**Benchtop laboratory vacuum oven**

**Who and why**
- Research and quality laboratories dry, cure and outgas samples under rough vacuum, at heats that would oxidise them in air. The pump is separate.

**Targets**
- 400 a year.
- Chamber: 38 litres or more, with two shelves, 90 mm clear above each.
- Shelf load: 15 kg each, also when pulled half out.
- Shelf temperature: settable from 60 to 180 °C.
- Pressure: 2 mbar or lower with a 3 to 5 m³/h pump.
- The load can be watched with the door shut, over at least 180 x 180 mm.
- Size, door shut, with everything that stands out: 500 wide, 850 deep, 750 high.
- Mass: 65 kg at most.

**Strength and safety**
- Full vacuum, hot: factor of 1.5 or more against yield.
- Shutting the door as hard as a strong hand can does no damage.
- If the temperature control fails, the chamber wall stays below 280 °C, and heating stays off until someone resets it.
- Outer surfaces of case and door, except any glass: 80 °C at most.
- IEC 61010-1 and 61010-2-010.

**Use**
- The door shuts with one hand, opens 120° or more and stays where it is left.
- Indoor bench, daily use, wiped with alcohol. No acids or flammable solvents.
- Users renew the door seal and the fuse themselves.

**Must connect to**
- 120 V, 60 Hz through an IEC 60320 C14 inlet, 8 A at most, as the pump shares the circuit.
- Two hoses of 6 mm bore at the rear: one to the pump, one for air or dry purge gas.
- The vacuum can be read at the oven with the power off.

**Maker**
- A laboratory equipment firm with machining, fabrication and finishing shops, and regular suppliers of castings, forgings, mouldings, extrusions, rubber, glass, insulation and electrical parts.

---

## What the atmosphere does to a 42 litre box

I take a chamber 305 x 305 x 457 mm inside: 42.5 litres. The atmosphere puts 0.1013 MPa on every wall, and 0.1013 x 305² = 9.4 kN on the door. That force helps the door seal, so the clamp only has to start the seal. The other loads are the clamp force, 15 kg a shelf, and the growth of a hot chamber inside a cool case.

| Choice | Option | Result |
|---|---|---|
| Chamber | Plain square box | Needs about 7 mm of wall for the same stress; about 12 kg heavier than the ribbed one |
| | Cylinder, 326 bore | About 8 kg lighter, but only about 265 wide at the top of the upper load |
| | **Ribbed square box** | 305 wide at every height |
| Door | Fixed side hinge and latch | The gasket must absorb every error between hinge and rim |
| | **Door pivoted in a yoke** | Swivels to suit the rim from left to right; the gasket absorbs the rest |
| Heaters | Inside the chamber | Live feedthroughs, and terminals in low-pressure gas |
| | **Outside, on the walls** | Nothing live in the vacuum; slower to heat the load |

## Ribs instead of thick walls

The wall is 3.42 mm stainless 304. Between collar and back plate it would reach 0.44 x 0.1013 x 305² / 3.42² = 354 MPa and yield. Two ribs, 6.35 thick and 30 high, divide it into three bays of about 140 mm. The stress falls to 0.5 x 0.1013 x 141² / 3.42² = 86 MPa, against about 140 MPa yield at 200 °C. The 6.35 mm back plate sees 0.308 x 0.1013 x 305² / 6.35² = 72 MPa.

Each rib carries 0.1013 x 146 = 14.8 N/mm round the box, which bends its corners with 14.8 x 312² / 12 = 120 N m. Alone it would have a factor of only about 1.0. With 40 mm of wall as its flange it has a section modulus of 1,667 mm³: 120,000 / 1,667 = 72 MPa, and 7 more from thrust, so 140 / 79 = 1.8. The shear between rib and wall is 84 N/mm. Stitch welds on both sides of the rib, 30 long in every 60 and 2 thick at the throat, carry it at 84 x 2 / (2 x 2) = 42 MPa, against 81 at yield in shear.

Two bent U halves make the box, so only two long seams are needed. Its front edge is the sealing rim. It is faced after welding, because welding pulls it out of plane, and rounded R1.2 so that it doesn't cut the gasket.

## A door that seats itself

The yoke turns on a hinge 200 mm left of the door's centre. A swing bolt holds it 200 mm to the right, so the lever is 400 / 200 = 2:1. I take 4 N m as a hard hand on the 52 mm star knob. On an M10 thread that gives about 4 / (0.2 x 0.010) = 2 kN at the bolt and 4 kN at the door.

Each yoke arm then carries 2 kN in the middle of a 400 mm span, or 200 N m. At the pin hole, a 22.2 x 9.5 bar of S355 reaches 200,000 / 748 = 267 MPa, 0.75 of yield. Two arms, above and below, leave the window clear.

The silicone gasket is 8 thick and stands 3 proud of a dovetail groove, so users can pull it out by hand. There is no metal stop: the gasket is the clamp's spring. All hinge axes are upright, so on a level bench the door stays put. Its own friction, about 0.16 N m, would hold it only to half a degree out of level. Three disc springs under the lower hinge ear, squeezed from 2.7 to 1.5, press with about 145 N and add 0.15 x 145 x (6 + 4) = 218 N mm. Together that is 0.38 N m; at 1° the 9.7 kg of door and yoke pull with 0.35.

## Glass on the outside of its ledge

The window opening is 200 mm square. The 12 mm toughened pane lies outside its ledge, so the atmosphere presses it onto its seal. Its stress is 0.287 x 0.1013 x 210² / 12² = 9 MPa. Posts on the door stop the retainer when each 3 mm seal is squeezed to 2.5, so the screws can't crush the glass.

## A way out for purge gas

Purge gas left on would fill the chamber to the pressure of its supply. At 1 bar over the atmosphere that is 0.1 x 308² = 9.5 kN on the door, more than twice the clamp's 4 kN. So a third port, with no shut-off, carries a relief valve that opens at 0.05 bar. Vacuum pulls its disc shut.

The purge barb has a bore of only 2 mm. At 0.2 l/s for each mm² and each bar absolute, it passes at most 0.2 x 3.14 x 2 = 1.26 l/s, or 75 l/min. The relief valve is bought for 90 l/min at 0.1 bar, but that is cold gas. Gas leaving at 200 °C cuts it to about 90 x √(293 / 473) = 71 l/min, so a larger valve is needed. At 0.1 bar the gas pushes the door with 0.95 kN; on top of a hard clamp the yoke reaches 267 x 4.95 / 4 = 330 MPa, 0.93 of yield. That is too close while the thread's friction is a guess: measure it, or deepen the yoke's bar. The glass puts 0.01 x 226² = 0.5 kN on eight screws. Letting air in takes about two minutes. The pump's barb, bored 4 mm, would pass four times as much, 300 l/min, and overrun the valve. So marks beside the barbs must tell pump from purge gas and limit the supply to 1 bar. The valve is to be tested at full purge flow, hot.

## Heat into the load, not the case

Six 125 W strip heaters draw 750 / 120 = 6.25 A. One lies on each side wall in each bay, over an aluminium spreader that wraps round to roof and floor. Holding the top setting should take about 385 W, an estimate to be tested.

The control thermostat and a separate 245 °C cut-out with hand reset have their bulbs beside the middle heaters, where the wall is hottest. The thermostat runs to 220 °C, because the wall runs hotter than the shelves.

The chamber stands on four posts of 14 x 1.9 mm. Each leaks about 50 x 26.6e-6 x 170 / 0.14 = 1.6 W. At the front, twelve shoulder screws take the clamp force into the case, with 1 mm of play each way for growth. Port tubes are bored out to a 1 mm wall, to keep the valves cool.

## Making 400 a year

| Pieces | Material | Process and what it asks |
|---|---|---|
| Case, base, supports, surround, door cover | Steel DC01 | Laser, brake, powder coat; bend radius of one thickness |
| Chamber halves, back, ribs, collar, rails | Stainless 304 | Laser, brake, TIG; 1.2 mm of fit-up at ribs and collar |
| Retainer, heater braces | Stainless 304 | Laser; braces bent |
| Riser, port tubes | Stainless 304 | Turned; thread relief on the riser |
| Door | Aluminium A356 | Sand cast, milled; 2° draft, 3 mm of stock |
| Yoke | Steel S355 | Bar, bent, holes reamed in line |
| Fork, hinge bracket | Steel S355 | Laser; bracket bent |
| Clevis | Steel S355 | Sawn channel |
| Door lugs, backing bars | Steel S235 | Sawn bar, drilled, tapped |
| Pins, swing bolt | Steel C45 | Turned, zinc plated |
| Star knob | Cast iron | Sand cast, faced, tapped |
| Shelves; spreaders | Aluminium 5052; 1050 | Laser, brake |
| Insulation | Ceramic fibre board | Routed; holes larger than the cutter |
| Gasket, window seals | Silicone | Die cut; even thickness |

A die-cast door would need a large tool for 400 pieces a year, so sand casting wins.

Bought: glass, heaters, both thermostats, switch, lamp, fused inlet, ball valves, relief valve, hose barbs, disc springs, feet and a Bourdon gauge, which needs no power.

## Building from the base up

1. Weld and leak-test the chamber; add standoffs, spreaders and heaters.
2. Fit controls and wiring to the base, stand the bulbs up, and lay the bottom board over them.
3. Lower the chamber, guiding the bulbs into their pockets; screw it to its posts, drive the three lowest front screws, connect it and set the other boards.
4. Lower the housing over it, drive the other nine front screws and close the back.
5. Fit valves and gauge, and lay in the shelves.
6. Glaze the door, pin it in the yoke, hang it and fit the clamp.
7. Test.

## Check against the brief

| Target | Verdict |
|---|---|
| 400 a year | Processes chosen for it; not costed |
| 38 litres | Met: 42.5 |
| Two shelves, 90 clear | Met: 106 at the tightest place between the rails, under the upper shelf's front lip |
| 15 kg a shelf | **Missed for now:** rated at 50 N. Pushed home, bending under 15 kg is about 18 MPa; pulled out is unproven. Shelf and rails must be worked out for that load, hot, and stiffened to suit, which adds mass |
| 60 to 180 °C | To be tested; designed for 50 to 200 |
| 2 mbar | To be tested; the 4 mm bore of the barb slows pumping |
| View 180 square | Met: 200 |
| 500 x 850 x 750 | Met: 446 x 759 x 654, over knob, barbs and gauge |
| 65 kg | **Missed: 73 kg.** The square chamber is the main trade; a cylinder would recover most of it. Stiffer shelves and the insulated door come on top, so even a cylinder, at 73 - 8 = 65 kg without them, would end over the limit. Buyer to say: the square chamber's larger excess, or a smaller excess and a narrower upper load? |
| Factor 1.5 at full vacuum | To be tested. Wall 1.6, back 1.9, rib 1.8 with the wall as its flange; the door needs a proof test |
| Hard tightening | To be tested; yoke and hinge bracket reach about 0.75 of yield. If the knob is tightened again under vacuum, returning air loads them further; that must be worked out, and both strengthened to suit |
| Wall below 280 °C on failure | To be tested; about 249 expected. The cut-out then stays open until it is reset by hand |
| Case and door outside 80 °C | To be tested. Case front about 70 expected; the uninsulated door will be hotter and may miss. It needs insulation under the cover's front and sides and heat breaks at the lugs, sized by a heat sum; the door gets deeper and a little wider. The top panel round the hot riser needs such a sum too |
| IEC 61010 | To be tested |
| Door: one hand, 120°, stays | One hand and angle met: one knob, 230°. Staying put is to be tested: on a bench out of level only friction holds the door, by sum up to 1° |
| 8 A, C14, two 6 mm hoses | Met: 6.25 A, a C14 inlet and two rear barbs for 6 mm hose |
| Daily use, wiped with alcohol | To be tested: repeated heat, vacuum and door cycles; alcohol on paint and rubber |
| Seal and fuse by the user | Met: the seal pulls out by hand, the fuse sits in the inlet's drawer |
| Vacuum read without power | Met, but coarsely: the dial has a tick for each inch of mercury, 34 mbar |

Three more weak spots: the larger relief valve, too, is meant for purge gas of up to 1 bar, which the user's regulator must hold; purge gas put on the pump's barb would overrun it (marks alone prevent neither, so a wider relief port and valve must be worked out for both); and changing a thermostat means lifting off the housing.

Open points, not yet in the model that follows:

- Release waits for door insulation, stiffer shelves and rails, the wider relief port and valve, the open sums on yoke and hinge bracket, the top panel's heat sum, the marks beside the barbs, and the buyer's answer on mass.

design.py (build123d, millimetres) builds the pieces and their assembly, and ends with product, the parts list, where each made piece names the folder of its shop programs. Its other words: bodies: what moves as one, the first standing still; joins: how the copies of a body hold; joints: a tree, each at 0 in the pose drawn; stops: copies that meet at the end of a range; order: each copy with the way it comes from, and how far; show: about six seconds of the product at work; comes_out: pulls right out; in_place: wound, tied or threaded where it sits; carries: the load of its use; yearly: how many are made in a year; spec: the ratings, loads, sizes and flows of such a product; harnesses: wires and cables with their ends, holds and runs, cut to length. Part 1 of 2:

FILE: design.py
"""Benchtop laboratory vacuum oven: 42 litres, 120 V, 750 W, 50 to 200 C."""
from build123d import *


# Case. Sheet is bent to an inner radius of one thickness.
CASE_W, CASE_H, CASE_D = 432, 500, 590
SKIN, BASE_T, SURROUND_T, SEAM = 1.21, 1.52, 2.66, 0.5
STILE, RECESS, LAP = 34, 28, 22
EDGE_BREAK, SHORT_EDGE = 0.3, 50  # welded mitres, screw holes and snap-in cut-outs are shorter, and stay square
FOOT_W, FOOT_H, FOOT_SEAT, FOOT_X, FOOT_Y = 36, 32, 7, 198, 20
HALF = CASE_W / 2
TOP = FOOT_H + CASE_H
MID = TOP - HALF  # height of the chamber's axis
FLOOR = FOOT_H + BASE_T
MOUTH = HALF - STILE
THROAT, MOUTH_SCREW_R, MOUTH_SCREW_PITCH = 158, 169, 115
MOUTH_SCREWS = [p for s in (-MOUTH_SCREW_R, MOUTH_SCREW_R) for k in (-MOUTH_SCREW_PITCH, 0, MOUTH_SCREW_PITCH) for p in ((k, s), (s, k))]
MOUTH_SCREWS.sort(key=lambda p: p[1])
SHOULDER_D, SHOULDER_L, MOUTH_HOLE = 5, 3, 7  # the screws round the mouth slide in their holes as the chamber grows
FEET = [(x, y) for x in (-FOOT_X, FOOT_X) for y in (FOOT_Y, CASE_D - FOOT_Y)]
SIDE_SCREWS = [(y, FOOT_H + 13) for y in (70, CASE_D / 2, CASE_D - 70)]
BACK_EDGE, BACK_ROWS = 198, (-222, -26, 170)  # clear of the mitres
BACK_SCREWS = [(x, z) for x in (-BACK_EDGE, BACK_EDGE) for z in BACK_ROWS] + [(0, BACK_ROWS[0]), (0, BACK_EDGE)]
PILOT, CASE_CLEAR, M4_CLEAR, M5_CLEAR, M8_CLEAR = 3.2, 5.5, 4.5, 5.5, 9

# Chamber
BORE, DEPTH, WALL, WALL_R, RIM_Y, RIM_R = 305, 457, 3.42, 5, 20, 1.2
OUT = BORE / 2 + WALL
PLATE_T, RIB_H, COLLAR, COLLAR_T, FIT_UP = 6.35, 30, 370, 4.76, 1.2
SURROUND_Y = RECESS + BASE_T
STANDOFF_Y, STANDOFF_L, STRIP_W = SURROUND_Y - SURROUND_T + SHOULDER_L, 10, 8  # the gap keeps the chamber's heat off the front
COLLAR_Y = STANDOFF_Y + STANDOFF_L
BACK_Y = RIM_Y + DEPTH + PLATE_T
RIB_Y = (184, 330)  # three even bays
RIB_SCREWS = [(-172, -120), (172, -120)]
SUPPORT_T, POST_W = 1.9, 14
RAIL_Z, RAIL_W, RAIL_L, RAIL_GAP, KEEPER_W, KEEPER_L, FINGER_W, FINGER_L = (-90, 30), 25, 430, 22, 9, 370, 16, 8
SHELF_T, SHELF_W, SHELF_WAIST, SHELF_GRIP, SHELF_LIP, SHELF_PLAY = 1.9, 298, 283, 12, RAIL_GAP + 8, 1.5
SHELF_Y = RIM_Y + DEPTH / 2
PORTS, PORT_D, PORT_BORE, PORT_L = [(-100, 100), (100, 100)], 19.05, 9.525, 122
OUTLETS = [*PORTS, (0, 100)]  # the last is for the relief valve
PURGE_BORE = 2  # keeps the purge flow within what the relief valve passes
NECK_BORE, NECK_L = 17, 98
PORT_END = RIM_Y + DEPTH + PORT_L
G14, G14_PITCH, G14_DEEP, G1, G1_PITCH, G1_LONG = 13.157, 1.337, 12, 33.249, 2.309, 18  # ISO 228 G1/4 and G1
RISER_Y, RISER_D, RISER_BORE, RISER_SPIGOT, RISER_L = 86, 34.925, 25.4, 32, 85
RELIEF_D, RELIEF_W, RISER_CLEAR, COPPER_T = 30, 5, 39, 1.5
BOARD_T, BOARD_HALF, BOARD_Y, BOARD_L = 25, 213, 34, 546
POST_HOLE, LEAD_HOLE, BULB_HOLE = 30, 20, 32  # a bulb passes its hole at a slant, from the wiring bay
JACKET = OUT + RIB_H  # half the room inside the insulation
DECK = MID - JACKET - BOARD_T

# Door. Heights count from the casting's inner face.
DOOR_W, DOOR_SKIRT, COVER_T, WINDOW, WINDOW_R = 340, 40, 0.91, 200, 6
DOOR_Y, CASTING_W = 18, 334
DISH, DISH_H, PARTING, SEAT_H, BOSS_H, DRAFT, STOCK = 280, 16, 30, 25, 47, 2, 3
GLASS, GLASS_T, SEAT, SEAT_R, SEAL_T, SEAL_FITTED, RETAINER = 226, 12, 236, 12, 3, 2.5, 264
POST_H = SEAT_H + GLASS_T + 2 * SEAL_FITTED
POST_R, POST_OFF = 124, 65
POSTS = [p for s in (-1, 1) for p in [(s * POST_R, s * k * POST_OFF) for k in (-1, 1)] + [(s * k * POST_OFF, s * POST_R) for k in (1, -1)]]
POST_D, BOSS_D, POST_THREAD, BOSS_THREAD = 14, 28, 10, 14
GROOVE_W, GROOVE_H, GROOVE_R, GASKET_W, GASKET_T, DOVETAIL = 14, 5, 10, 15, 8, 8
SEAL_LAND, RETAINER_T, SUNK_D, SHIM_T = 8, 4.76, 9, 0.5
FIXTURE_HOLES = [(x, y) for x in (-160, 160) for y in (-160, 160)]  # outside the gasket; they hold the casting on the mill
LUG_Y = DOOR_Y - BOSS_H - COVER_T - SHIM_T

# Yoke, hinge and clamp
PIVOT_X, PIVOT_Y = 200, -54
YOKE_W, YOKE_T, YOKE_HALF, YOKE_X, YOKE_R, YOKE_TAIL = 22.225, 9.525, 157, 187, 16, 11
THRUST_GAP = 1.5  # a washer lies under each arm's tail and under the door; at the upper ear and lug it is play
DISC_H = THRUST_GAP / 3  # three disc springs, squeezed to this height, fill the gap under the lower ear and give the hinge its drag
BAR_W, BAR_T, EAR_R, BOLT_Z = 25.4, 9.53, 19, 96
BACKING_W, BACKING_T, BACKING_L = 28.575, 7.938, 240
BACKING_OFF = MOUTH + SURROUND_T + BACKING_W / 2 - PIVOT_X
EAR_TOP = YOKE_HALF + THRUST_GAP + BAR_T
LUG_T, LUG_L, LUG_THREAD = 15.875, 35, 12
LUG_Z = YOKE_HALF - YOKE_T - THRUST_GAP - LUG_T / 2
LUGS = [(0, -LUG_Z), (0, LUG_Z)]
PIN_HOLE, PIN_D, PIN_HEAD, PIN_HEAD_H, PIN_TAIL, PIN_CHAMFER = 8, 7.92, 12, 2.5, 3, 0.5
CLIP_D, CLIP_T, CLIP_GROOVE, END_PLAY = 6, 0.7, 0.8, 1.2  # DIN 6799
HINGE_GRIP = BAR_T + YOKE_T + 2 * THRUST_GAP
PIVOT_GRIP = LUG_T + THRUST_GAP + YOKE_T + END_PLAY
CLEVIS_W, CLEVIS_H, CLEVIS_L, CLEVIS_T, CLEVIS_PIN = 31, 25.4, 34.925, 3.175, 23
CLEVIS_SCREWS = (-6.5, 6.5)
FORK_L, FORK_H, FORK_T, FORK_SLOT, FORK_WEB, CLAMP_WASHER_T = 27, 34, 9.53, 15, 7, 4
FORK_RISE = 2  # welded high: the door's weight brings the slot down level with the bolt
FORK_Y = PIVOT_Y - YOKE_W / 2
SWING_D, SWING_PITCH, SWING_L, SWING_THREAD, EYE_D, EYE_TAPER = 10, 1.5, 59, 24, 18, 8
STAR_D, STAR_H, PRONG_W, PRONG_T, HUB_D, STAR_THREAD, STAR_POSE = 52, 29, 8, 12, 20, 20, 32

# Gauge
TRIM_D, TRIM_BORE, TRIM_H, TRIM_EDGE, REDUCER_D, REDUCER_H = 56, 35.5, 3, 1, 45, 41
GAUGE_D, GAUGE_C, GAUGE_FRONT, GAUGE_BACK = 68, 44, 18, 10
GAUGE_Z = TOP + TRIM_H + REDUCER_H
RISER_SEAT, GAUGE_SEAT, RISER_SEAL_T = 21, 13, 3  # depths of the reducer's flat seats

# Controls
LABEL_T, LABEL_W, LABEL_H, BADGE_W, BADGE_H = 0.91, 200, 56, 63, 13
CONTROL_Z, SWITCH_X, LAMP_X, DIAL_X = 64, -14, 15, 65
BEZEL, CUT_OUT, SKIRT_D = (25, 32), (22.2, 30.4), 36
TICKS, TICK_R, TICK_L, TICK_W, DIAL_TURN = 16, 22, 4, 0.6, 270  # a tick for each 10 K
STAT_SPAN, STAT_BX, STAT_BY, STAT_BZ, STAT_SPD, STAT_FLAT, STAT_SPL, STAT_BULB_D, STAT_CAP_D = 28, 44, 36, 30, 6, 4.6, 23, 4, 1.5
STAT_SCREWS = (-STAT_SPAN / 2, STAT_SPAN / 2)

# Heating and wiring
VOLTS, WATTS = 120, 750
HEATER_Y, HEATER_W, HEATER_L, HEATER_T, HEATER_STUDS = (114, 260, 407), 64, 280, 5, (-65, 65)  # one each side of each bay
HEATER_COUNT = 2 * len(HEATER_Y)
HEATER_POSTS, TERMINAL_DROP, BUSH_H = (-10, 10), 128, 5
SPREADER_T, SPREADER_W, SPREADER_TIP, SPREADER_STUD, STUD_CLEAR = 2.28, 124, 25, 50, 6.5
BRACE_L, BRACE_H = 230, 12
POCKET_OFF, POCKET_D, POCKET_WALL, BULB_L = 38, 6.35, 1.1, 125
LIMIT_POCKET, STAT_POCKET = POCKETS = [(s * (OUT + SPREADER_T + POCKET_D / 2), HEATER_Y[1] - s * POCKET_OFF, MID) for s in (-1, 1)]
LIMIT_X, BOND_X, BOND_Z = 0, -30, 240
TRUNK_X, BRANCH_X, GROMMET_Z, GROMMET_D, LEAD_Y = -55, 145, 54, 16, 505
LEAD_X = OUT + SPREADER_T + HEATER_T + BUSH_H
CAPILLARY_X, CAPILLARY_Z, CAPILLARY_R, SLEEVE_D = -TRUNK_X, 90, 8, 4
INLET_X, INLET_CUT = -110, (27.5, 32)  # IEC 60320 C14
BLOCKS, EARTHS = [(x, HEATER_Y[1]) for x in (-105, 105)], [(-140, 490), (10, 450)]  # the supply's earth has a stud to itself
BLOCK_L, BLOCK_Z, BLOCK_POLES = 22, 7, (-11.5, 11.5)
SWITCH_TABS = [(x, z) for z in (0, 10) for x in (-5.5, 5.5)]
INLET_TABS = [(-7, 3), (7, 3), (0, 7)]
STAT_TABS = (-10, 10)
KNOB_SCREW = 11
WASHER_T, LARGE_WASHER_T, RING_T = 0.8, 1.6, 0.8
CLIP_ARM, CLIP_BAND, TRUNK_D = 8, 1.2, 5
TRUNK_CLIPS = [(TRUNK_X, y) for y in (120, 265, 420)]
CAPILLARY_CLIPS = [(CAPILLARY_X, y) for y in (120, CASE_D - 120)]
CLIP_STUDS = [(x + d / 2 + CLIP_ARM, y) for clips, d in ((TRUNK_CLIPS, TRUNK_D), (CAPILLARY_CLIPS, SLEEVE_D)) for x, y in clips]

UP, DOWN = (Align.CENTER, Align.CENTER, Align.MIN), (Align.CENTER, Align.CENTER, Align.MAX)
CUT, SIDES = Mode.SUBTRACT, (-1, 1)
ACROSS = Plane((0, 0, 0), x_dir=(0, 0, 1), z_dir=(-1, 0, 0))


def folded(points, t, r=None):
    """Section of a bent sheet or bar, about its middle line."""
    with BuildSketch() as section:
        with BuildLine():
            FilletPolyline(*points, radius=(r or t) + t / 2)
        trace(line_width=t)
    return section.sketch


def brushed(sheet, t, size, also=()):
    """A sheet piece with its long cut edges, and the short ones that a hand meets, broken on both faces."""
    cut = sheet.faces().filter_by(lambda f: f.area < t * f.outer_wire().length / 2)
    return chamfer(cut.edges().filter_by(lambda e: e.length > SHORT_EDGE or e in also), size) if size else sheet


def square_ring(middle, width, r):
    """A square band with round corners, about its middle line."""
    with BuildSketch() as ring:
        RectangleRounded(middle + width, middle + width, r + width / 2)
        RectangleRounded(middle - width, middle - width, r - width / 2, mode=CUT)
    return ring.sketch


# Case: the panels have their origin where the chamber's axis meets the front.
def panel_section():
    mid = HALF - SKIN / 2
    return folded([(MOUTH, SKIN / 2), (mid, SKIN / 2), (mid, CASE_D - SKIN / 2), (MOUTH, CASE_D - SKIN / 2)], SKIN)


def side_panel(holes, d, edge):
    mid, low, inset = HALF - SKIN / 2, FOOT_H - MID, 2 * SKIN + SEAM
    with BuildPart() as side:
        with BuildSketch(Plane.XY.offset(low)):
            add(panel_section())
        extrude(amount=CASE_H - SKIN - inset)
        split(bisect_by=Plane((0, 0, 0), z_dir=(1, 0, -1)))
        with BuildSketch(Plane.XZ.offset(-inset)):  # lap, spot welded under the top
            add(folded([(mid, low), (mid, mid - SKIN), (HALF - LAP, mid - SKIN)], SKIN))
        extrude(amount=2 * inset - CASE_D)
        with BuildSketch(Plane.XZ), Locations(holes):
            Circle(d / 2)
        extrude(amount=-SKIN, mode=CUT)
        with BuildSketch(Plane.YZ), Locations([(y, z - MID) for y, z in SIDE_SCREWS]):
            Circle(CASE_CLEAR / 2)
        extrude(amount=HALF, mode=CUT)
        with BuildSketch(Plane.XZ.offset(-CASE_D)), Locations([(BACK_EDGE, z) for z in BACK_ROWS]):  # for the back panel
            Circle(PILOT / 2)
        extrude(amount=SKIN, mode=CUT)
    return brushed(side.part, SKIN, edge)


def make_right_side(edge=EDGE_BREAK):
    return side_panel([(PIVOT_X + x, 0) for x in CLEVIS_SCREWS], M5_CLEAR, edge)


def make_left_side(edge=EDGE_BREAK):
    return side_panel([(PIVOT_X, -BOLT_Z), (PIVOT_X, BOLT_Z)], M8_CLEAR, edge).mirror(Plane.YZ)


def make_top_panel(edge=EDGE_BREAK):
    bend = HALF - 2 * SKIN
    with BuildPart() as top:
        with BuildSketch(ACROSS):
            add(panel_section())
        extrude(amount=HALF, both=True)
        with BuildSketch(Plane.XZ):  # mitres, welded and dressed
            Polygon((MOUTH, MOUTH), (HALF, MOUTH), (HALF, bend), (bend, bend), align=None)
            mirror(about=Plane.YZ)
        extrude(amount=-CASE_D, mode=CUT)
        with Locations((0, RISER_Y, HALF)):
            Hole(RISER_CLEAR / 2)
        with BuildSketch(Plane.XZ.offset(-CASE_D)), Locations((0, BACK_EDGE)):  # for the back panel
            Circle(PILOT / 2)
        extrude(amount=SKIN, mode=CUT)
    return brushed(top.part, SKIN, edge)


def make_surround():  # carries the clamp's force from the chamber back to hinge and clevis
    wall, back, end = MOUTH + SURROUND_T / 2, SURROUND_Y - SURROUND_T / 2, MOUTH - SURROUND_T - SEAM
    with BuildPart() as surround:
        with BuildSketch():
            add(folded([(-wall, SKIN), (-wall, back), (wall, back), (wall, SKIN)], SURROUND_T))
        extrude(amount=end, both=True)
        with BuildSketch(ACROSS):
            add(folded([(0, back), (wall, back), (wall, SKIN)], SURROUND_T))
        extrude(amount=end, both=True)
        with BuildSketch(Plane.XZ.offset(-SURROUND_Y)):
            with Locations((0, -THROAT)):
                RectangleRounded(2 * THROAT, 4 * THROAT, 10)
            with Locations(MOUTH_SCREWS[3:]):
                Circle(MOUTH_HOLE / 2)
        extrude(amount=SURROUND_T, mode=CUT)
    return surround.part


def make_base(edge=EDGE_BREAK):
    """Floor with the control panel and sill in front, and the inlet's wall behind."""
    t = BASE_T / 2
    sill, lip, deck = MID - MOUTH - FOOT_H - t, RECESS + t, DECK - FOOT_H - t
    side, inset = HALF - SKIN - t, 3 * BASE_T
    with BuildPart() as base:
        with BuildSketch(Plane.YZ):
            add(folded([(lip, MID - THROAT - FOOT_H), (lip, sill), (t, sill), (t, t),
                        (CASE_D - t, t), (CASE_D - t, deck), (CASE_D - STILE, deck)], BASE_T))
        extrude(amount=MOUTH - SEAM, both=True)
        with BuildSketch(Plane.XZ.offset(-inset)):
            add(folded([(-side, LAP), (-side, t), (side, t), (side, LAP)], BASE_T))
        extrude(amount=2 * inset - CASE_D)
        with BuildSketch(Plane.XZ.offset(3 * t - lip)), Locations((0, MID - FOOT_H)):
            with GridLocations(2 * (THROAT - SEAM) + STILE, 0, 2, 1):  # the surround's legs stand here
                Rectangle(STILE, CASE_W)
            with Locations(MOUTH_SCREWS[:3]):
                Circle(MOUTH_HOLE / 2)
        extrude(amount=-2 * BASE_T, mode=CUT)
        with BuildSketch(Plane.XZ), Locations((0, CONTROL_Z - FOOT_H)):
            with Locations((SWITCH_X, 0), (LAMP_X, 0)):
                Rectangle(*CUT_OUT)
            with Locations((DIAL_X, 0)):
                Circle(5)
            with Locations([(DIAL_X, z) for z in STAT_SCREWS]):
                Circle(M4_CLEAR / 2)
        extrude(amount=-BASE_T, mode=CUT)
        with BuildSketch(Plane.XZ.offset(-CASE_D)):  # inlet, limit thermostat and vents
            with Locations((INLET_X, CONTROL_Z - FOOT_H)):
                Rectangle(*INLET_CUT)
            with Locations((LIMIT_X, CONTROL_Z - FOOT_H)):
                Circle(5)
                with Locations([(0, z) for z in STAT_SCREWS]):
                    Circle(M4_CLEAR / 2)
            with Locations((105, CONTROL_Z - FOOT_H)), GridLocations(16, 0, 8, 1):
                SlotOverall(30, 4, rotation=90)
            with Locations((0, MID + BACK_ROWS[0] - FOOT_H)):
                Circle(PILOT / 2)
        extrude(amount=BASE_T, mode=CUT)
        with BuildSketch(Plane.YZ), Locations([(y, z - FOOT_H) for y, z in SIDE_SCREWS]):
            Circle(PILOT / 2)
        extrude(amount=HALF, both=True, mode=CUT)
        with BuildSketch():  # for clinch nuts M6 and clinch studs M4
            with Locations(FEET):
                Circle(8.7 / 2)
            with Locations(*BLOCKS, *EARTHS, *CLIP_STUDS):
                Circle(2)
        extrude(amount=BASE_T, mode=CUT)
    vents = base.edges().filter_by(Axis.Z).filter_by(lambda e: LAP < e.center().X < MOUTH - BASE_T and e.center().Y > CASE_D - inset)
    return brushed(base.part, BASE_T, edge, vents)


def make_back_panel(edge=EDGE_BREAK):
    with BuildPart() as panel:
        with BuildSketch():
            with Locations((0, -8)):
                RectangleRounded(CASE_W - 6, CASE_W + 10, 3)
            with Locations(BACK_SCREWS):
                Circle(CASE_CLEAR / 2, mode=CUT)
            with Locations(OUTLETS):
                Circle(11, mode=CUT)
        extrude(amount=SKIN)
    return brushed(panel.part, SKIN, edge)


def make_support():  # its slim posts, masked from the powder, pass little heat and give as the chamber grows
    x, z = RIB_SCREWS[1]
    height = MID + z + POST_W / 2 - FLOOR
    with BuildPart() as support:
        with BuildSketch(Plane.YZ):
            add(folded([(-LAP, SUPPORT_T / 2), (-SUPPORT_T / 2, SUPPORT_T / 2), (-SUPPORT_T / 2, LAP)], SUPPORT_T))
        extrude(amount=HALF - 12, both=True)
        with BuildSketch(Plane.XZ):
            with Locations((-x, height), (x, height)):
                RectangleRounded(POST_W, height - LAP / 2, 4, align=(Align.CENTER, Align.MAX))
            with Locations((0, LAP)):
                Rectangle(2 * (x - POST_W), DECK - FLOOR - LAP, align=(Align.CENTER, Align.MIN))
        extrude(amount=SUPPORT_T)
        with BuildSketch(Plane.XZ):
            with Locations([(x, MID + z - FLOOR) for x, z in RIB_SCREWS]):
                Circle(M5_CLEAR / 2)
            with Locations([(s * x, GROMMET_Z - FLOOR) for x in (TRUNK_X, BRANCH_X) for s in SIDES]):
                Circle(GROMMET_D / 2)
        extrude(amount=SUPPORT_T, mode=CUT)
    return support.part


def tick_places():
    return [Pos(DIAL_X, 0) * Rot(0, 0, DIAL_TURN * (k / (TICKS - 1) - 0.5)) * Pos(0, TICK_R) for k in range(TICKS)]


def make_control_plate(edge=EDGE_BREAK):
    with BuildPart() as plate:
        with BuildSketch():
            RectangleRounded(LABEL_W, LABEL_H, 3)
            with Locations((SWITCH_X, 0), (LAMP_X, 0)):
                Rectangle(BEZEL[0] + 2 * SEAM, BEZEL[1] + 2 * SEAM, mode=CUT)
            with Locations((DIAL_X, 0)):
                SlotOverall(SKIRT_D + 2 * SEAM, 10, rotation=90, mode=CUT)
        extrude(amount=LABEL_T)
        with BuildSketch(Plane.XY.offset(LABEL_T)), Locations(tick_places()):
            Rectangle(TICK_W, TICK_L)
        extrude(amount=-0.3, mode=CUT)
    return brushed(plate.part, LABEL_T, edge)


def make_badge():
    with BuildPart() as badge:
        with BuildSketch():
            RectangleRounded(BADGE_W, BADGE_H, 1)
        extrude(amount=LABEL_T)
    return badge.part


def board(width, length, holes=()):
    with BuildPart() as slab:
        Box(width, length, BOARD_T, align=UP)
        for x, y, d in holes:
            with Locations((x, y, BOARD_T)):
                Hole(d / 2)
    return slab.part


def make_bottom_insulation():  # holes for posts, leads and bulbs
    holes = [(x, y, POST_HOLE) for x, _ in RIB_SCREWS for y in (RIB_Y[0], RIB_Y[1] + PLATE_T)]
    holes += [(s * LEAD_X, y, LEAD_HOLE) for s in SIDES for y in HEATER_Y] + [(BOND_X, LEAD_Y, LEAD_HOLE)]
    holes += [(x, y, BULB_HOLE) for x, y, _ in POCKETS]
    return board(2 * BOARD_HALF, BOARD_L, [(x, y - BOARD_Y - BOARD_L / 2, d) for x, y, d in holes])


def make_top_insulation():
    return board(2 * BOARD_HALF, BOARD_L, [(0, RISER_Y - BOARD_Y - BOARD_L / 2, 36)])


def make_side_insulation():
    return board(2 * JACKET, BOARD_L)


def make_back_insulation():
    return board(2 * (BOARD_HALF - BOARD_T), 2 * JACKET, [(x, z, 20) for x, z in OUTLETS])


# Chamber: two halves and a back, TIG welded tight; ribs, collar and rails are stitched on.
# The jig sets the height at the seams, which are dressed flush under the spreaders.
# The thin rim is the gasket's seat: it is faced, and both its edges are rounded, after welding.
def chamber_half(holes, stock):
    mid = OUT - WALL / 2
    with BuildPart() as half:
        with BuildSketch(Plane.XZ.offset(stock)):
            add(folded([(-mid, 0), (-mid, mid), (mid, mid), (mid, 0)], WALL, WALL_R))
        extrude(amount=-DEPTH - stock)
        if not stock:
            fillet(half.edges().group_by(Axis.Y)[0].filter_by_position(Axis.Z, WALL, OUT + WALL), RIM_R)
        for y, d in holes:
            with Locations((0, y, OUT)):
                Hole(d / 2)
    return half.part


def make_chamber_top(stock=0):
    return chamber_half([(RISER_Y - RIM_Y, RISER_SPIGOT + 0.2)], stock)


def make_chamber_bottom(stock=0):
    return chamber_half([], stock)


def make_chamber_back():
    with BuildPart() as back:
        with BuildSketch():
            RectangleRounded(2 * (OUT + WALL), 2 * (OUT + WALL), WALL_R + 2 * WALL)
            with Locations(OUTLETS):
                Circle(PORT_D / 2 + 0.1, mode=CUT)
        extrude(amount=PLATE_T)
    return back.part


def make_rib():  # stitched to the wall on both sides, 30 in every 60, with a 2 mm throat
    with BuildPart() as rib:
        with BuildSketch():
            RectangleRounded(2 * JACKET, 2 * JACKET, 20)
            RectangleRounded(2 * OUT + FIT_UP, 2 * OUT, WALL_R + WALL, mode=CUT)
            Rectangle(CASE_W, CASE_W, align=(Align.CENTER, Align.MIN), mode=CUT)
            with Locations(RIB_SCREWS):
                Circle(2.5, mode=CUT)
        extrude(amount=PLATE_T)
    return rib.part


def make_collar():  # closes the hot air jacket in front
    with BuildPart() as collar:
        with BuildSketch():
            RectangleRounded(COLLAR, COLLAR, 10)
            with Locations((FIT_UP / 2, 0)):  # it slides on freely and is set against one side wall; the weld bridges the rest
                RectangleRounded(2 * OUT + FIT_UP, 2 * OUT + FIT_UP, WALL_R + WALL - FIT_UP, mode=CUT)
            with Locations(MOUTH_SCREWS):
                Circle(2, mode=CUT)
        extrude(amount=COLLAR_T)
    return collar.part


def make_draught_strip():  # 14 high when free; squeezed between collar and surround, it keeps the jacket's air in
    with BuildPart() as strip:
        extrude(square_ring(2 * OUT + STRIP_W, STRIP_W, WALL_R + WALL + STRIP_W / 2), COLLAR_Y - SURROUND_Y)
    return strip.part


def make_riser():  # G1 at the top
    with BuildPart() as riser:
        Cylinder(RELIEF_D / 2, RISER_L, align=UP)
        Cylinder(RISER_SPIGOT / 2, WALL, align=UP)
        with Locations((0, 0, WALL)):
            Cylinder(RISER_D / 2, RISER_L - WALL - G1_LONG - RELIEF_W, align=UP)
        with Locations((0, 0, RISER_L)):
            Cylinder(G1 / 2, G1_LONG, align=DOWN)
        chamfer(riser.edges().sort_by(Axis.Z)[-1], 1.5)
        Hole(RISER_BORE / 2)
    return riser.part


def make_port_tube():  # G1/4 at the outer end; the thin neck keeps the valve cool
    with BuildPart() as tube:
        Cylinder(PORT_D / 2, PORT_L, align=UP)
        Hole(NECK_BORE / 2, NECK_L)
        with Locations((0, 0, NECK_L)):
            Cone(NECK_BORE / 2, 0, 0.3 * NECK_BORE, align=UP, mode=CUT)
        with Locations((0, 0, PORT_L)):
            Hole(PORT_BORE / 2)
            add(tapped_hole(G14, G14_PITCH, G14_DEEP), mode=CUT)
    return tube.part


def make_bulb_pocket():  # welded along a spreader, right beside its heater
    with BuildPart() as pocket:
        Cylinder(POCKET_D / 2, BULB_L)
        Hole(POCKET_D / 2 - POCKET_WALL)
    return pocket.part


def make_rail():  # a channel: its upper flange keeps the shelf from tipping, and a finger on it is the stop
    t = BASE_T / 2
    with BuildPart() as rail:
        with BuildSketch(Plane.XZ):
            add(folded([(RAIL_W, -t), (t, -t), (t, RAIL_GAP + t), (FINGER_W, RAIL_GAP + t)], BASE_T))
        extrude(amount=RAIL_L / 2, both=True)
        with BuildSketch(Plane.XY.offset(RAIL_GAP - 2 * BASE_T)):
            Rectangle(2 * RAIL_W, RAIL_L)
            Rectangle(2 * KEEPER_W, KEEPER_L, mode=CUT)
            Rectangle(2 * FINGER_W, FINGER_L, mode=CUT)
        extrude(amount=3 * BASE_T, mode=CUT)
    return rail.part


def make_shelf():
    """The front edge turns down as a grip. The rear lip runs under the rails' upper flanges, and meets their fingers half-way out.
    Pushed home, the shelf lifts clear between the flanges and comes out over them."""
    end, t = RAIL_L / 2 + 4, SHELF_T / 2
    edge, waist, ear = SHELF_W / 2, SHELF_WAIST / 2, KEEPER_L / 2 + 3
    with BuildPart() as shelf:
        with BuildSketch(Plane.YZ):
            add(folded([(-end, -SHELF_GRIP), (-end, t), (end, t), (end, SHELF_LIP)], SHELF_T))
        extrude(amount=edge, both=True)
        with BuildSketch():
            Polygon((waist, -ear), (edge, waist - edge - ear), (edge, ear + edge - waist), (waist, ear), align=None)
            with Locations((BORE / 2, 0)):
                RectangleRounded(2 * (FINGER_W + 3), 2 * FINGER_L, 2)
            mirror(about=Plane.YZ)
        extrude(amount=SHELF_T, both=True, mode=CUT)
        with Locations([(s * edge, end, RAIL_GAP - SHELF_PLAY) for s in SIDES]):
            Box(SHELF_W - SHELF_WAIST, 2 * SHELF_T, SHELF_LIP, align=UP, mode=CUT)
    return shelf.part


def make_spreader():  # soft aluminium: it leads a heater's heat over the side wall and round to roof and floor
    mid, t, tip = OUT + SPREADER_T / 2, SPREADER_T / 2, SPREADER_TIP - OUT
    with BuildPart() as spreader:
        with BuildSketch(Plane.YZ):
            add(folded([(-mid, tip), (-mid, t), (mid, t), (mid, tip)], SPREADER_T))
        extrude(amount=SPREADER_W / 2, both=True)
        with Locations([(0, y) for y in HEATER_STUDS]):
            Hole(STUD_CLEAR / 2)
        with BuildSketch(Plane.XZ):  # open slots, so that it slides on from the side
            SlotCenterPoint((0, tip), (0, SPREADER_STUD - OUT), STUD_CLEAR)
        extrude(amount=JACKET, both=True, mode=CUT)
    return spreader.part


def make_heater_brace():
    x, t = (HEATER_W - BASE_T) / 2, BASE_T / 2
    with BuildPart() as brace:
        with BuildSketch(Plane.XZ):
            add(folded([(-x, BRACE_H), (-x, t), (x, t), (x, BRACE_H)], BASE_T))
        extrude(amount=BRACE_L / 2, both=True)
        with Locations([(0, y) for y in HEATER_STUDS]):
            Hole(M5_CLEAR / 2)
    return brace.part


# Door
def tapped_hole(d, pitch, depth):
    """A blind thread below z = 0, drilled three pitches deeper."""
    core, floor = round(d - pitch, 1) / 2, depth + 3 * pitch
    with BuildPart() as hole:
        with BuildSketch(Plane.XZ):
            Polygon((0, 0), (0, -floor - 0.6 * core), (core, -floor), (core, -depth), (d / 2, -depth), (d / 2, 0), align=None)
        revolve()
    return hole.part


def door_casting(stock):
    """The sand casting, with stock on the rim and the bosses, and its window cast small."""
    with BuildPart() as casting:
        with BuildSketch(Plane.XY.offset(PARTING)):
            RectangleRounded(CASTING_W, CASTING_W, 8)
        extrude(amount=-PARTING - stock, taper=DRAFT)
        with BuildSketch(Plane.XY.offset(-STOCK)):
            RectangleRounded(DISH, DISH, 14)
        extrude(amount=DISH_H + STOCK, taper=5 * DRAFT, mode=CUT)
        fillet(casting.edges().filter_by_position(Axis.Z, DISH_H - 0.1, DISH_H + 0.1), 5)
        for places, d, top in ((POSTS, POST_D, POST_H), (LUGS, BOSS_D, BOSS_H)):
            with BuildSketch(Plane.XY.offset(PARTING)), Locations(places):
                Circle(d / 2)
            extrude(amount=top + stock - PARTING, taper=DRAFT)
        outer = casting.faces().filter_by(Plane.XY).sort_by(SortBy.AREA)[-1]
        fillet([edge for root in outer.inner_wires() for edge in root.edges()], 3)
        with BuildSketch(Plane.XY.offset(DISH_H)):
            RectangleRounded(WINDOW - STOCK, WINDOW - STOCK, WINDOW_R)
        extrude(amount=PARTING - DISH_H, taper=DRAFT, mode=CUT)
    return casting.part


def make_door():  # no thread breaks through to the vacuum side
    with BuildPart() as door:
        add(door_casting(0))
        with BuildSketch():
            RectangleRounded(WINDOW, WINDOW, WINDOW_R)
        extrude(amount=SEAT_H, mode=CUT)
        with BuildSketch(Plane.XY.offset(SEAT_H)):
            RectangleRounded(SEAT, SEAT, SEAT_R)
        extrude(amount=POST_H - SEAT_H, mode=CUT)
        extrude(square_ring(BORE + WALL, GROOVE_W, GROOVE_R), GROOVE_H, taper=-DOVETAIL, mode=CUT)
        with Locations([(x, y, POST_H) for x, y in POSTS]):
            add(tapped_hole(4, 0.7, POST_THREAD), mode=CUT)
        with Locations([(x, y, BOSS_H) for x, y in LUGS]):
            add(tapped_hole(8, 1.25, BOSS_THREAD), mode=CUT)
        with Locations(FIXTURE_HOLES):
            Hole(M4_CLEAR / 2)
    return door.part


def make_door_cover(edge=EDGE_BREAK):
    mid = (DOOR_W - COVER_T) / 2
    with BuildPart() as cover:
        with BuildSketch(Plane.XZ, Plane.YZ):
            add(folded([(-mid, -DOOR_SKIRT), (-mid, -COVER_T / 2), (mid, -COVER_T / 2), (mid, -DOOR_SKIRT)], COVER_T))
        extrude(amount=DOOR_W / 2 - 2 * COVER_T - SEAM, both=True)
        with BuildSketch(Plane.XY.offset(-DOOR_SKIRT)), PolarLocations(mid, 4):  # the skirts close at the corners
            Rectangle(COVER_T, DOOR_W - 2 * COVER_T - SEAM)
        extrude(amount=DOOR_SKIRT - 3 * COVER_T)
        with BuildSketch():
            RectangleRounded(WINDOW, WINDOW, WINDOW_R)
            with Locations(LUGS):
                Circle(M8_CLEAR / 2)
        extrude(amount=-COVER_T, mode=CUT)
    corners = cover.edges().filter_by(Axis.Z).group_by(SortBy.LENGTH)[-1]
    return brushed(cover.part, COVER_T, edge, corners)


def make_door_gasket():  # cut in one piece, not extruded and spliced
    """50 Shore A: the knob, hard down, squeezes it by an eighth, full vacuum by a quarter."""
    with BuildPart() as gasket:
        extrude(square_ring(BORE + WALL, GASKET_W, GROOVE_R), GASKET_T)
    return gasket.part


def glazing_ring(opening):
    with BuildPart() as ring:
        with BuildSketch():
            RectangleRounded(SEAT, SEAT, SEAT_R)
            RectangleRounded(opening, opening, WINDOW_R, mode=CUT)
        extrude(amount=SEAL_T)
    return ring.part


def make_window_seal():  # 40 Shore A; one under the glass, one as a pad over it
    return glazing_ring(GLASS - 2 * SEAL_LAND)


def make_window_spacer():  # stretched round the glass, whose edge it keeps off the metal
    return glazing_ring(GLASS - 1)


def make_window():
    with BuildPart() as glass:
        with BuildSketch():
            RectangleRounded(GLASS, GLASS, WINDOW_R)
        extrude(amount=GLASS_T)
    return glass.part


def make_retainer():
    with BuildPart() as retainer:
        with BuildSketch():
            RectangleRounded(RETAINER, RETAINER, 20)
            RectangleRounded(WINDOW, WINDOW, WINDOW_R, mode=CUT)
            with Locations(LUGS):
                Circle(BOSS_D / 2 + 2, mode=CUT)
        extrude(amount=RETAINER_T)
        with Locations([(x, y, RETAINER_T) for x, y in POSTS]):
            CounterSinkHole(M4_CLEAR / 2, SUNK_D / 2, counter_sink_angle=90)
    return retainer.part


def make_door_lug():  # its shim is picked so that it screws tight with the pin hole upright
    with BuildPart() as lug:
        Box(BAR_W, LUG_T, LUG_L, align=DOWN)
        with Locations(Location((0, 0, PIVOT_Y - LUG_Y), (90, 0, 0))):
            Hole(PIN_HOLE / 2)
        add(tapped_hole(8, 1.25, LUG_THREAD), mode=CUT)
    return lug.part


# Yoke, hinge and clamp
def make_yoke():
    x, z, tail = YOKE_X - YOKE_T / 2, YOKE_HALF - YOKE_T / 2, -PIVOT_X - YOKE_TAIL
    with BuildPart() as yoke:
        with BuildSketch(Plane.XZ):
            add(folded([(tail, z), (x, z), (x, -z), (tail, -z)], YOKE_T, YOKE_R - YOKE_T / 2))
        extrude(amount=YOKE_W / 2, both=True)
        with Locations((0, 0), (-PIVOT_X, 0)):
            Hole(PIN_HOLE / 2)
    return yoke.part


def make_fork():
    with BuildPart() as fork:
        with BuildSketch() as outline:
            Rectangle(FORK_L, FORK_H, align=(Align.MIN, Align.CENTER))
            SlotCenterPoint((FORK_L, 0), (FORK_WEB + FORK_SLOT / 2, 0), FORK_SLOT, mode=CUT)
            fillet(outline.vertices().group_by(Axis.X)[-1], 4)
        extrude(amount=FORK_T)
    return fork.part


def make_hinge_bracket(edge=EDGE_BREAK):  # the ears' bends are as wide as the steel needs
    z, tip = EAR_TOP - BAR_T / 2, PIVOT_Y - YOKE_TAIL
    with BuildPart() as bracket:
        with BuildSketch(Plane.YZ):
            add(folded([(tip, z), (-BAR_T / 2, z), (-BAR_T / 2, -z), (tip, -z)], BAR_T, EAR_R))
        extrude(amount=BAR_W / 2, both=True)
        fillet(bracket.edges().filter_by(Axis.Z).group_by(Axis.Y)[0], 9)
        with Locations((0, PIVOT_Y)):
            Hole(PIN_HOLE / 2)
        with Locations(Plane.XZ), GridLocations(0, 2 * BOLT_Z, 1, 2):
            Hole(M8_CLEAR / 2)
    return brushed(bracket.part, BAR_T, edge)


def make_backing_bar():  # the nut plate behind the hinge bracket, and behind the clevis; welded to the surround
    with BuildPart() as bar:
        with Locations((BACKING_OFF, 0)):
            Box(BACKING_W, BACKING_L, BACKING_T)
        with GridLocations(0, 2 * BOLT_Z, 1, 2):
            Hole(4)
        with Locations([(x, 0) for x in CLEVIS_SCREWS]):
            Hole(2.5)
    return bar.part


def make_clevis():
    with BuildPart() as clevis:
        Box(CLEVIS_W, CLEVIS_H, CLEVIS_L, align=UP)
        with Locations((0, 0, CLEVIS_T)):
            Box(CLEVIS_W, CLEVIS_H - 2 * CLEVIS_T, CLEVIS_L, align=UP, mode=CUT)
        with Locations([(x, 0) for x in CLEVIS_SCREWS]):
            Hole(M5_CLEAR / 2)
        with Locations(Location((0, 0, CLEVIS_PIN), (90, 0, 0))):
            Hole(PIN_HOLE / 2)
    return clevis.part


def make_swing_bolt():
    eye, shank = EYE_D / 2, SWING_D / 2
    with BuildPart() as bolt:
        with BuildSketch(Plane.XZ):
            Polygon((0, -eye), (eye, -eye), (eye, eye), (shank, eye + EYE_TAPER), (shank, SWING_L), (0, SWING_L), align=None)
        revolve()
        chamfer(bolt.edges().filter_by(GeomType.CIRCLE).sort_by(Axis.Z)[-1], 1)
        with Locations(Plane.XZ):
            Hole(PIN_HOLE / 2)
    return bolt.part


def star_casting(stock):
    """The sand casting, with stock on the hub's face."""
    parting = Plane.XY.offset(STAR_H - PRONG_T / 2)
    with BuildPart() as star:
        with BuildSketch(parting) as prongs:
            SlotOverall(STAR_D, PRONG_W)
            SlotOverall(STAR_D, PRONG_W, rotation=90)
            fillet(prongs.vertices().sort_by_distance((0, 0, 0))[:4], 16)
        extrude(amount=PRONG_T / 2)
        draft(star.faces().sort_by(Axis.Z)[1:-1], parting, DRAFT)
        mirror(about=parting)
        fillet(star.edges().group_by(Axis.Z)[-1], 2)
        with BuildSketch(parting):
            Circle(HUB_D / 2)
        extrude(amount=-parting.origin.Z - stock, taper=DRAFT)
        fillet(star.faces().filter_by(Plane.XY).sort_by(Axis.Z)[1].inner_wires()[0].edges(), 2)
    return star.part


def make_star_knob():
    with BuildPart() as knob:
        add(star_casting(0))
        add(tapped_hole(SWING_D, SWING_PITCH, STAR_THREAD), rotation=(180, 0, 0), mode=CUT)
    return knob.part


def pin(grip):
    with BuildPart() as part:
        Cylinder(PIN_HEAD / 2, PIN_HEAD_H, align=UP)
        Cylinder(PIN_D / 2, grip + PIN_TAIL, align=DOWN)
        rims = part.edges().filter_by(GeomType.CIRCLE).sort_by(Axis.Z)
        chamfer([rims[0], rims[-1]], PIN_CHAMFER)
        with BuildSketch(Plane.XY.offset(-grip)):  # groove for the clip
            Circle(PIN_D)
            Circle(CLIP_D / 2, mode=CUT)
        extrude(amount=-CLIP_GROOVE, mode=CUT)
    return part.part


def make_hinge_pin():
    return pin(HINGE_GRIP)


def make_pivot_pin():
    return pin(PIVOT_GRIP)


def make_trim_ring():
    bore, rim = TRIM_BORE / 2, TRIM_D / 2
    with BuildPart() as ring:
        with BuildSketch(Plane.XZ):
            Polygon((bore, 0), (rim, 0), (rim, TRIM_EDGE), (REDUCER_D / 2, TRIM_H), (bore, TRIM_H), align=None)
        revolve()
    return ring.part


# Bought units. Each pipe thread seals on a washer: FKM at both seats of the reducer, copper at valves and barbs.
def make_reducer():  # banded and ribbed pipe socket, G1 to G1/4
    with BuildPart() as reducer:
        Cylinder(20.5, 33, align=UP)
        fillet(reducer.edges().sort_by(Axis.Z)[-1], 8)
        Cylinder(REDUCER_D / 2, 7, align=UP)
        Cylinder(11, REDUCER_H, align=UP)
        with PolarLocations(20, 2, 80):
            Cylinder(2, 25, align=UP)
        Cylinder(G1 / 2, RISER_SEAT, align=UP, mode=CUT)
        Cylinder(11, 25, align=UP, mode=CUT)
        with Locations((0, 0, REDUCER_H)):
            CounterBoreHole(2.5, G14 / 2, GAUGE_SEAT)
    return reducer.part


def make_gauge_stem():
    with BuildPart() as stem:
        Box(14, 14, GAUGE_C, align=UP)
        with Locations(Location((0, 0, GAUGE_C), (90, 0, 0))):
            Hole(GAUGE_D / 2 - 1)
        Cylinder(G14 / 2, 11, align=DOWN)
        Cylinder(1.5, 11, align=DOWN, mode=CUT)
    return stem.part


def make_gauge_case():
    with BuildPart() as case:
        Cylinder(GAUGE_D / 2 - 1, GAUGE_FRONT + GAUGE_BACK, align=DOWN)
        fillet(case.edges().sort_by(Axis.Z)[0], 2)
        Cylinder(GAUGE_D / 2, 8, align=DOWN)
        fillet(case.edges().sort_by(Axis.Z)[-1], 1)
        Hole(GAUGE_D / 2 - 3, 3)
    return case.part


def make_gauge_dial():  # a tick for each inch of mercury
    with BuildPart() as dial:
        with BuildSketch():
            Circle(GAUGE_D / 2 - 3)
            with PolarLocations(28, 31, -45, 270, endpoint=True):
                Rectangle(2.5, 0.4, mode=CUT)
            with PolarLocations(27, 7, -45, 270, endpoint=True):
                Rectangle(5, 1, mode=CUT)
            Circle(1.05, mode=CUT)
        extrude(amount=0.5)
    return dial.part


def make_gauge_pointer():
    with BuildPart() as pointer:
        with BuildSketch(Plane.XY.offset(0.7)):
            Circle(2.5)
            Polygon((-1.6, -17), (1.6, -17), (0.3, 26), (-0.3, 26), align=None, rotation=135)
        extrude(amount=0.5)
        Cylinder(1, 0.7, align=UP)
    return pointer.part


def make_gauge_glass():
    with BuildPart() as glass:
        Cylinder(GAUGE_D / 2 - 3, 1.2, align=DOWN)
    return glass.part


def make_valve_body():  # G1/4 male to female
    with BuildPart() as body:
        for start, length, r in ((-21, 9, G14 / 2), (-12, 33, 9.5)):
            with BuildSketch(Plane.YZ.offset(start)):
                Circle(r)
            extrude(amount=length)
        for start, length in ((-12, 5), (10, 11)):
            with BuildSketch(Plane.YZ.offset(start)):
                RegularPolygon(10, 6, major_radius=False)
            extrude(amount=length)
        Cylinder(5, 16.7, align=UP)
        with Locations(Plane.YZ.offset(21)):
            CounterBoreHole(4, G14 / 2, 9)
        Sphere(5.75, mode=CUT)
        Cylinder(2.6, 17, align=UP, mode=CUT)
    return body.part


def make_valve_handle():  # with its stem and ball
    with BuildPart() as handle:
        Sphere(5.6)
        Cylinder(2.5, 17, align=UP)
        Cylinder(4, 12, rotation=(0, 90, 0), mode=CUT)
        with BuildSketch(Plane.XY.offset(17)):
            Circle(5)
            SlotOverall(24, 5.5)
        extrude(amount=10)
    return handle.part


def make_hose_barb(bore):  # G1/4, for hose of 6 to 6.35 bore
    with BuildPart() as barb:
        with BuildSketch():
            RegularPolygon(8.5, 6, major_radius=False)
        extrude(amount=6)
        Cylinder(G14 / 2, 8, align=DOWN)
        Cylinder(3, 10, align=UP)
        with Locations([(0, 0, z) for z in range(10, 26, 4)]):
            Cone(3.5, 2.9, 4, align=UP)
        Hole(bore / 2)
    return barb.part


def make_relief_valve():  # G1/4, drawn shut: the disc between its two bores lifts outward
    with BuildPart() as valve:
        with BuildSketch():
            RegularPolygon(9.5, 6, major_radius=False)
        extrude(amount=8)
        Cylinder(9, 26, align=UP)
        Cylinder(G14 / 2, 9, align=DOWN)
        with Locations((0, 0, -9)):
            Cylinder(4, 17, align=UP, mode=CUT)
        with Locations((0, 0, 12)):
            Cylinder(7, 14, align=UP, mode=CUT)
    return valve.part


def snap_in_housing(tabs):
    with BuildPart() as housing:
        Box(*BEZEL, 2.2, align=UP)
        chamfer(housing.edges().group_by(Axis.Z)[-1], 0.5)
        Box(21.9, 30, 17, align=DOWN)
        with BuildSketch(Plane.YZ):
            Polygon((15, -BASE_T), (15, -11), (15.8, -BASE_T), align=None)
            mirror(about=Plane.YZ)
        extrude(amount=5, both=True)
        Box(18.2, 26, 11, mode=CUT)
        with Locations([(x, y, -17) for x, y in tabs]):
            Box(6.3, 0.8, 9, align=DOWN)
    return housing.part


def make_switch_housing():
    with BuildPart() as housing:
        add(snap_in_housing(SWITCH_TABS))
        with Locations((0, 0, 1)):
            Cylinder(0.65, 21, rotation=(0, 90, 0), mode=CUT)
    return housing.part


def make_switch_rocker():
    with BuildPart() as rocker:
        with BuildSketch(Plane.YZ):
            Circle(12.7)
            Polygon((0, 2), (-13, 4), (-13, -2), (13, -2), (13, 4), align=None, rotation=8, mode=Mode.INTERSECT)
        extrude(amount=9, both=True)
        Cylinder(0.6, 20.8, rotation=(0, 90, 0))
    return rocker.part


def make_lamp_housing():
    return snap_in_housing(SWITCH_TABS[:2])


def make_lamp_lens():
    with BuildPart() as lens:
        Box(18.2, 26, 9, align=UP)
        chamfer(lens.edges().group_by(Axis.Z)[-1], 1)
    return lens.part


def make_stat_plate():
    with BuildPart() as plate:
        with Locations((0, 0, -0.75)):
            Box(STAT_BX + 2, 24, 1.5)
        fillet(plate.edges().filter_by(Axis.Z), 2)
        with Locations((-STAT_BX / 2 - 0.5, 0, -8), (STAT_BX / 2 + 0.5, 0, -8)):
            Box(1, 12, 16)  # tabs that grip the body
        Cylinder(STAT_SPD / 2 + 0.2, 10, mode=Mode.SUBTRACT)
        with Locations((-STAT_SPAN / 2, 0), (STAT_SPAN / 2, 0)):
            Cylinder(2, 10, mode=Mode.SUBTRACT)
    return plate.part


def make_stat_body():
    with BuildPart() as body:
        with Locations((0, 0, -1.5)):
            Box(STAT_BX, STAT_BY, STAT_BZ - 4.5, align=(Align.CENTER, Align.CENTER, Align.MAX))
        fillet(body.edges().filter_by(Axis.Z), 3)
        with Locations((0, 0, 3 - STAT_BZ)):
            Cylinder(12, 3, align=(Align.CENTER, Align.CENTER, Align.MAX))  # over the switch's diaphragm
        with Locations((-10, -STAT_BY / 2, 9 - STAT_BZ), (10, -STAT_BY / 2, 9 - STAT_BZ)):
            Box(11, 5, 6)
            with Locations((0, -6, 0)):
                Box(6.3, 8, 0.8)  # push-on terminals
        with Locations((-STAT_SPAN / 2, 0, -1.5), (STAT_SPAN / 2, 0, -1.5)):
            Cylinder(2.2, 5, align=(Align.CENTER, Align.CENTER, Align.MAX), mode=Mode.SUBTRACT)
        with Locations((0, 0, -1.5)):
            Cylinder(STAT_SPD / 2 + 1.2, 3, align=(Align.CENTER, Align.CENTER, Align.MAX), mode=Mode.SUBTRACT)
    return body.part


def make_stat_spindle():
    with BuildPart() as spindle:
        with Locations((0, 0, -4)):
            Cylinder(STAT_SPD / 2, STAT_SPL + 4, align=(Align.CENTER, Align.CENTER, Align.MIN))
        chamfer(spindle.edges().group_by(Axis.Z)[-1], 0.5)
        with Locations((0, STAT_FLAT - STAT_SPD / 2, STAT_SPL - 12)):
            Box(STAT_SPD, STAT_SPD, 20, align=(Align.CENTER, Align.MIN, Align.MIN), mode=Mode.SUBTRACT)  # the knob's flat
    return spindle.part


def capillary_way(pocket):
    """From a bulb down into the wiring bay, over the wires, through a grommet and a clip, to its thermostat."""
    x, y, z = pocket
    s, head, wall, (lane, clip) = (-1, DIAL_X, 0, CAPILLARY_CLIPS[0]) if pocket == STAT_POCKET else (1, LIMIT_X, CASE_D, CAPILLARY_CLIPS[1])
    end, low = Vector(head + s * STAT_BY / 2, wall - s * (BASE_T + STAT_BZ - 6), CONTROL_Z + 10), FLOOR + CLIP_BAND + SLEEVE_D / 2
    return [(x, y, z - BULB_L / 2), (x, y, CAPILLARY_Z), (lane, y, CAPILLARY_Z), (lane, y, GROMMET_Z), (lane, clip - s * 45, GROMMET_Z),
            (lane, clip - s * 15, low), (lane, clip + s * 15, low), (end.X + s * 12, end.Y - s * 20, GROMMET_Z), end + (s * 12, 0, 0), end]


def make_bulb(pocket):
    way = capillary_way(pocket)
    with BuildPart() as bulb:
        with BuildLine():
            FilletPolyline(*way, radius=CAPILLARY_R)
        with BuildSketch(Plane(way[0])):
            Circle(STAT_CAP_D / 2)
        sweep()
        with Locations(pocket):
            Cylinder(STAT_BULB_D / 2, BULB_L)
    return bulb.part


def make_sleeve(pocket):  # glass braid over the whole capillary
    way = capillary_way(pocket)
    with BuildPart() as sleeve:
        with BuildLine():
            FilletPolyline(*way, radius=CAPILLARY_R)
        with BuildSketch(Plane(way[0])):
            Circle(SLEEVE_D / 2)
            Circle(SLEEVE_D / 4, mode=CUT)
        sweep()
    return sleeve.part


def make_reset_button():  # stands out of the rear wall
    with BuildPart() as button:
        with Locations((0, 0, -2)):
            Cylinder(STAT_SPD / 2, 10, align=UP)
        fillet(button.edges().sort_by(Axis.Z)[-1], 1)
    return button.part


def make_control_knob():
    with BuildPart() as knob:
        with BuildSketch():
            Circle(14)
            with PolarLocations(15.5, 12, 15):
                Circle(2.5, mode=CUT)
        extrude(amount=19)
        Cone(SKIRT_D / 2, SKIRT_D / 2 - 2, 2.5, align=UP)
        Cylinder(3.03, 17.5, align=UP, mode=CUT)
        with Locations((0, 8, 19)):
            Box(1.2, 10, 0.8, mode=CUT)
        with Locations(Location((0, 0, KNOB_SCREW), (90, 0, 0))):
            Cylinder(2, 15, align=UP, mode=CUT)
    return knob.part


def make_heater():  # mica strip in a steel sheath; two posts with their nuts stand on ceramic bushes at the lower end
    with BuildPart() as heater:
        Box(HEATER_W, HEATER_L, HEATER_T, align=UP)
        with Locations([(x, -TERMINAL_DROP, HEATER_T) for x in HEATER_POSTS]):
            Cylinder(6, BUSH_H, align=UP)
            Cylinder(2, BUSH_H + 6, align=UP)
        with BuildSketch(Plane.XY.offset(HEATER_T + BUSH_H + RING_T)), Locations([(x, -TERMINAL_DROP) for x in HEATER_POSTS]):
            RegularPolygon(3.5, 6, major_radius=False)
        extrude(amount=3.2)
        with Locations([(0, y) for y in HEATER_STUDS]):
            Hole(3)
    return heater.part


def make_inlet():  # IEC 60320 C14 with a fuse drawer
    with BuildPart() as inlet:
        with BuildSketch():
            RectangleRounded(31, 36, 2)
        extrude(amount=3)
        Box(27.2, 31.7, 24, align=DOWN)
        with BuildSketch(Plane.XZ):
            Polygon((13.6, -BASE_T), (13.6, -9), (14.5, -BASE_T), align=None)
            mirror(about=Plane.YZ)
        extrude(amount=4, both=True)
        with BuildSketch(Plane.XY.offset(3)):
            Polygon((-12.3, -3.3), (12.3, -3.3), (12.3, 8.3), (7.3, 13.3), (-7.3, 13.3), (-12.3, 8.3), align=None)
        extrude(amount=-16.5, mode=CUT)
        with BuildSketch(Plane.XY.offset(3)), Locations((0, -10)):
            Rectangle(24, 8)
            Rectangle(23, 7, mode=CUT)
        extrude(amount=-1.5, mode=CUT)
        with Locations([(x, y, -13.5) for x, y in INLET_TABS]):
            Box(2, 4, 15, align=UP)
            Box(0.8, 6.3, 18.5, align=DOWN)
    return inlet.part


def make_terminal_block():
    with BuildPart() as block:
        Box(34, BLOCK_L, 16, align=UP)
        with Locations((0, 0, 5)):
            Box(13, BLOCK_L, 11, align=UP, mode=CUT)
        Hole(M4_CLEAR / 2)
        with Locations([(x, 0, BLOCK_Z) for x in BLOCK_POLES]):
            Cylinder(2, BLOCK_L, rotation=(90, 0, 0), mode=CUT)
        with Locations([(x, y, 16) for x in BLOCK_POLES for y in (-5, 5)]):
            Hole(2.5, 3)
    return block.part


def make_foot():  # four alike
    with BuildPart() as foot:
        with BuildSketch(Plane.XY.offset(FOOT_H)):
            RectangleRounded(FOOT_W, FOOT_W, 5)
        extrude(amount=-FOOT_H, taper=5)
        Cylinder(6.5, FOOT_H - FOOT_SEAT, align=UP, mode=CUT)
        Hole(3.2)
    return foot.part


def make_grommet():
    with BuildPart() as grommet:
        with Locations((0, 0, 1), (0, 0, -3)):
            Cylinder(10.5, 2)
        fillet(grommet.edges(), 0.8)
        Cylinder(GROMMET_D / 2, 2, align=DOWN)
        Hole(6)
        fillet(grommet.edges().filter_by(GeomType.CIRCLE).filter_by(lambda e: abs(e.radius - 6) < 0.01), 0.4)
    return grommet.part

def make_p_clip(d):  # with its legs drawn shut by the nut
    with BuildPart() as clip:
        with BuildSketch(Plane.XZ):
            Rectangle(d / 2 + CLIP_ARM + 5, 2 * CLIP_BAND, align=Align.MIN)
            with Locations((0, d / 2 + CLIP_BAND)):
                Circle(d / 2 + CLIP_BAND)
                Circle(d / 2, mode=CUT)
        extrude(amount=5, both=True)
        with Locations((d / 2 + CLIP_ARM, 0)):
            Hole(2.2)
    return clip.part


# Standard fasteners
def make_pan_screw(d, length, head, height):
    with BuildPart() as screw:
        Cylinder(head / 2, height, align=UP)
        fillet(screw.edges().sort_by(Axis.Z)[-1], height / 2)
        Cylinder(d / 2, length, align=DOWN)
        with Locations((0, 0, height)):
            Box(d, d / 4, height, mode=CUT)
            Box(d / 4, d, height, mode=CUT)
    return screw.part
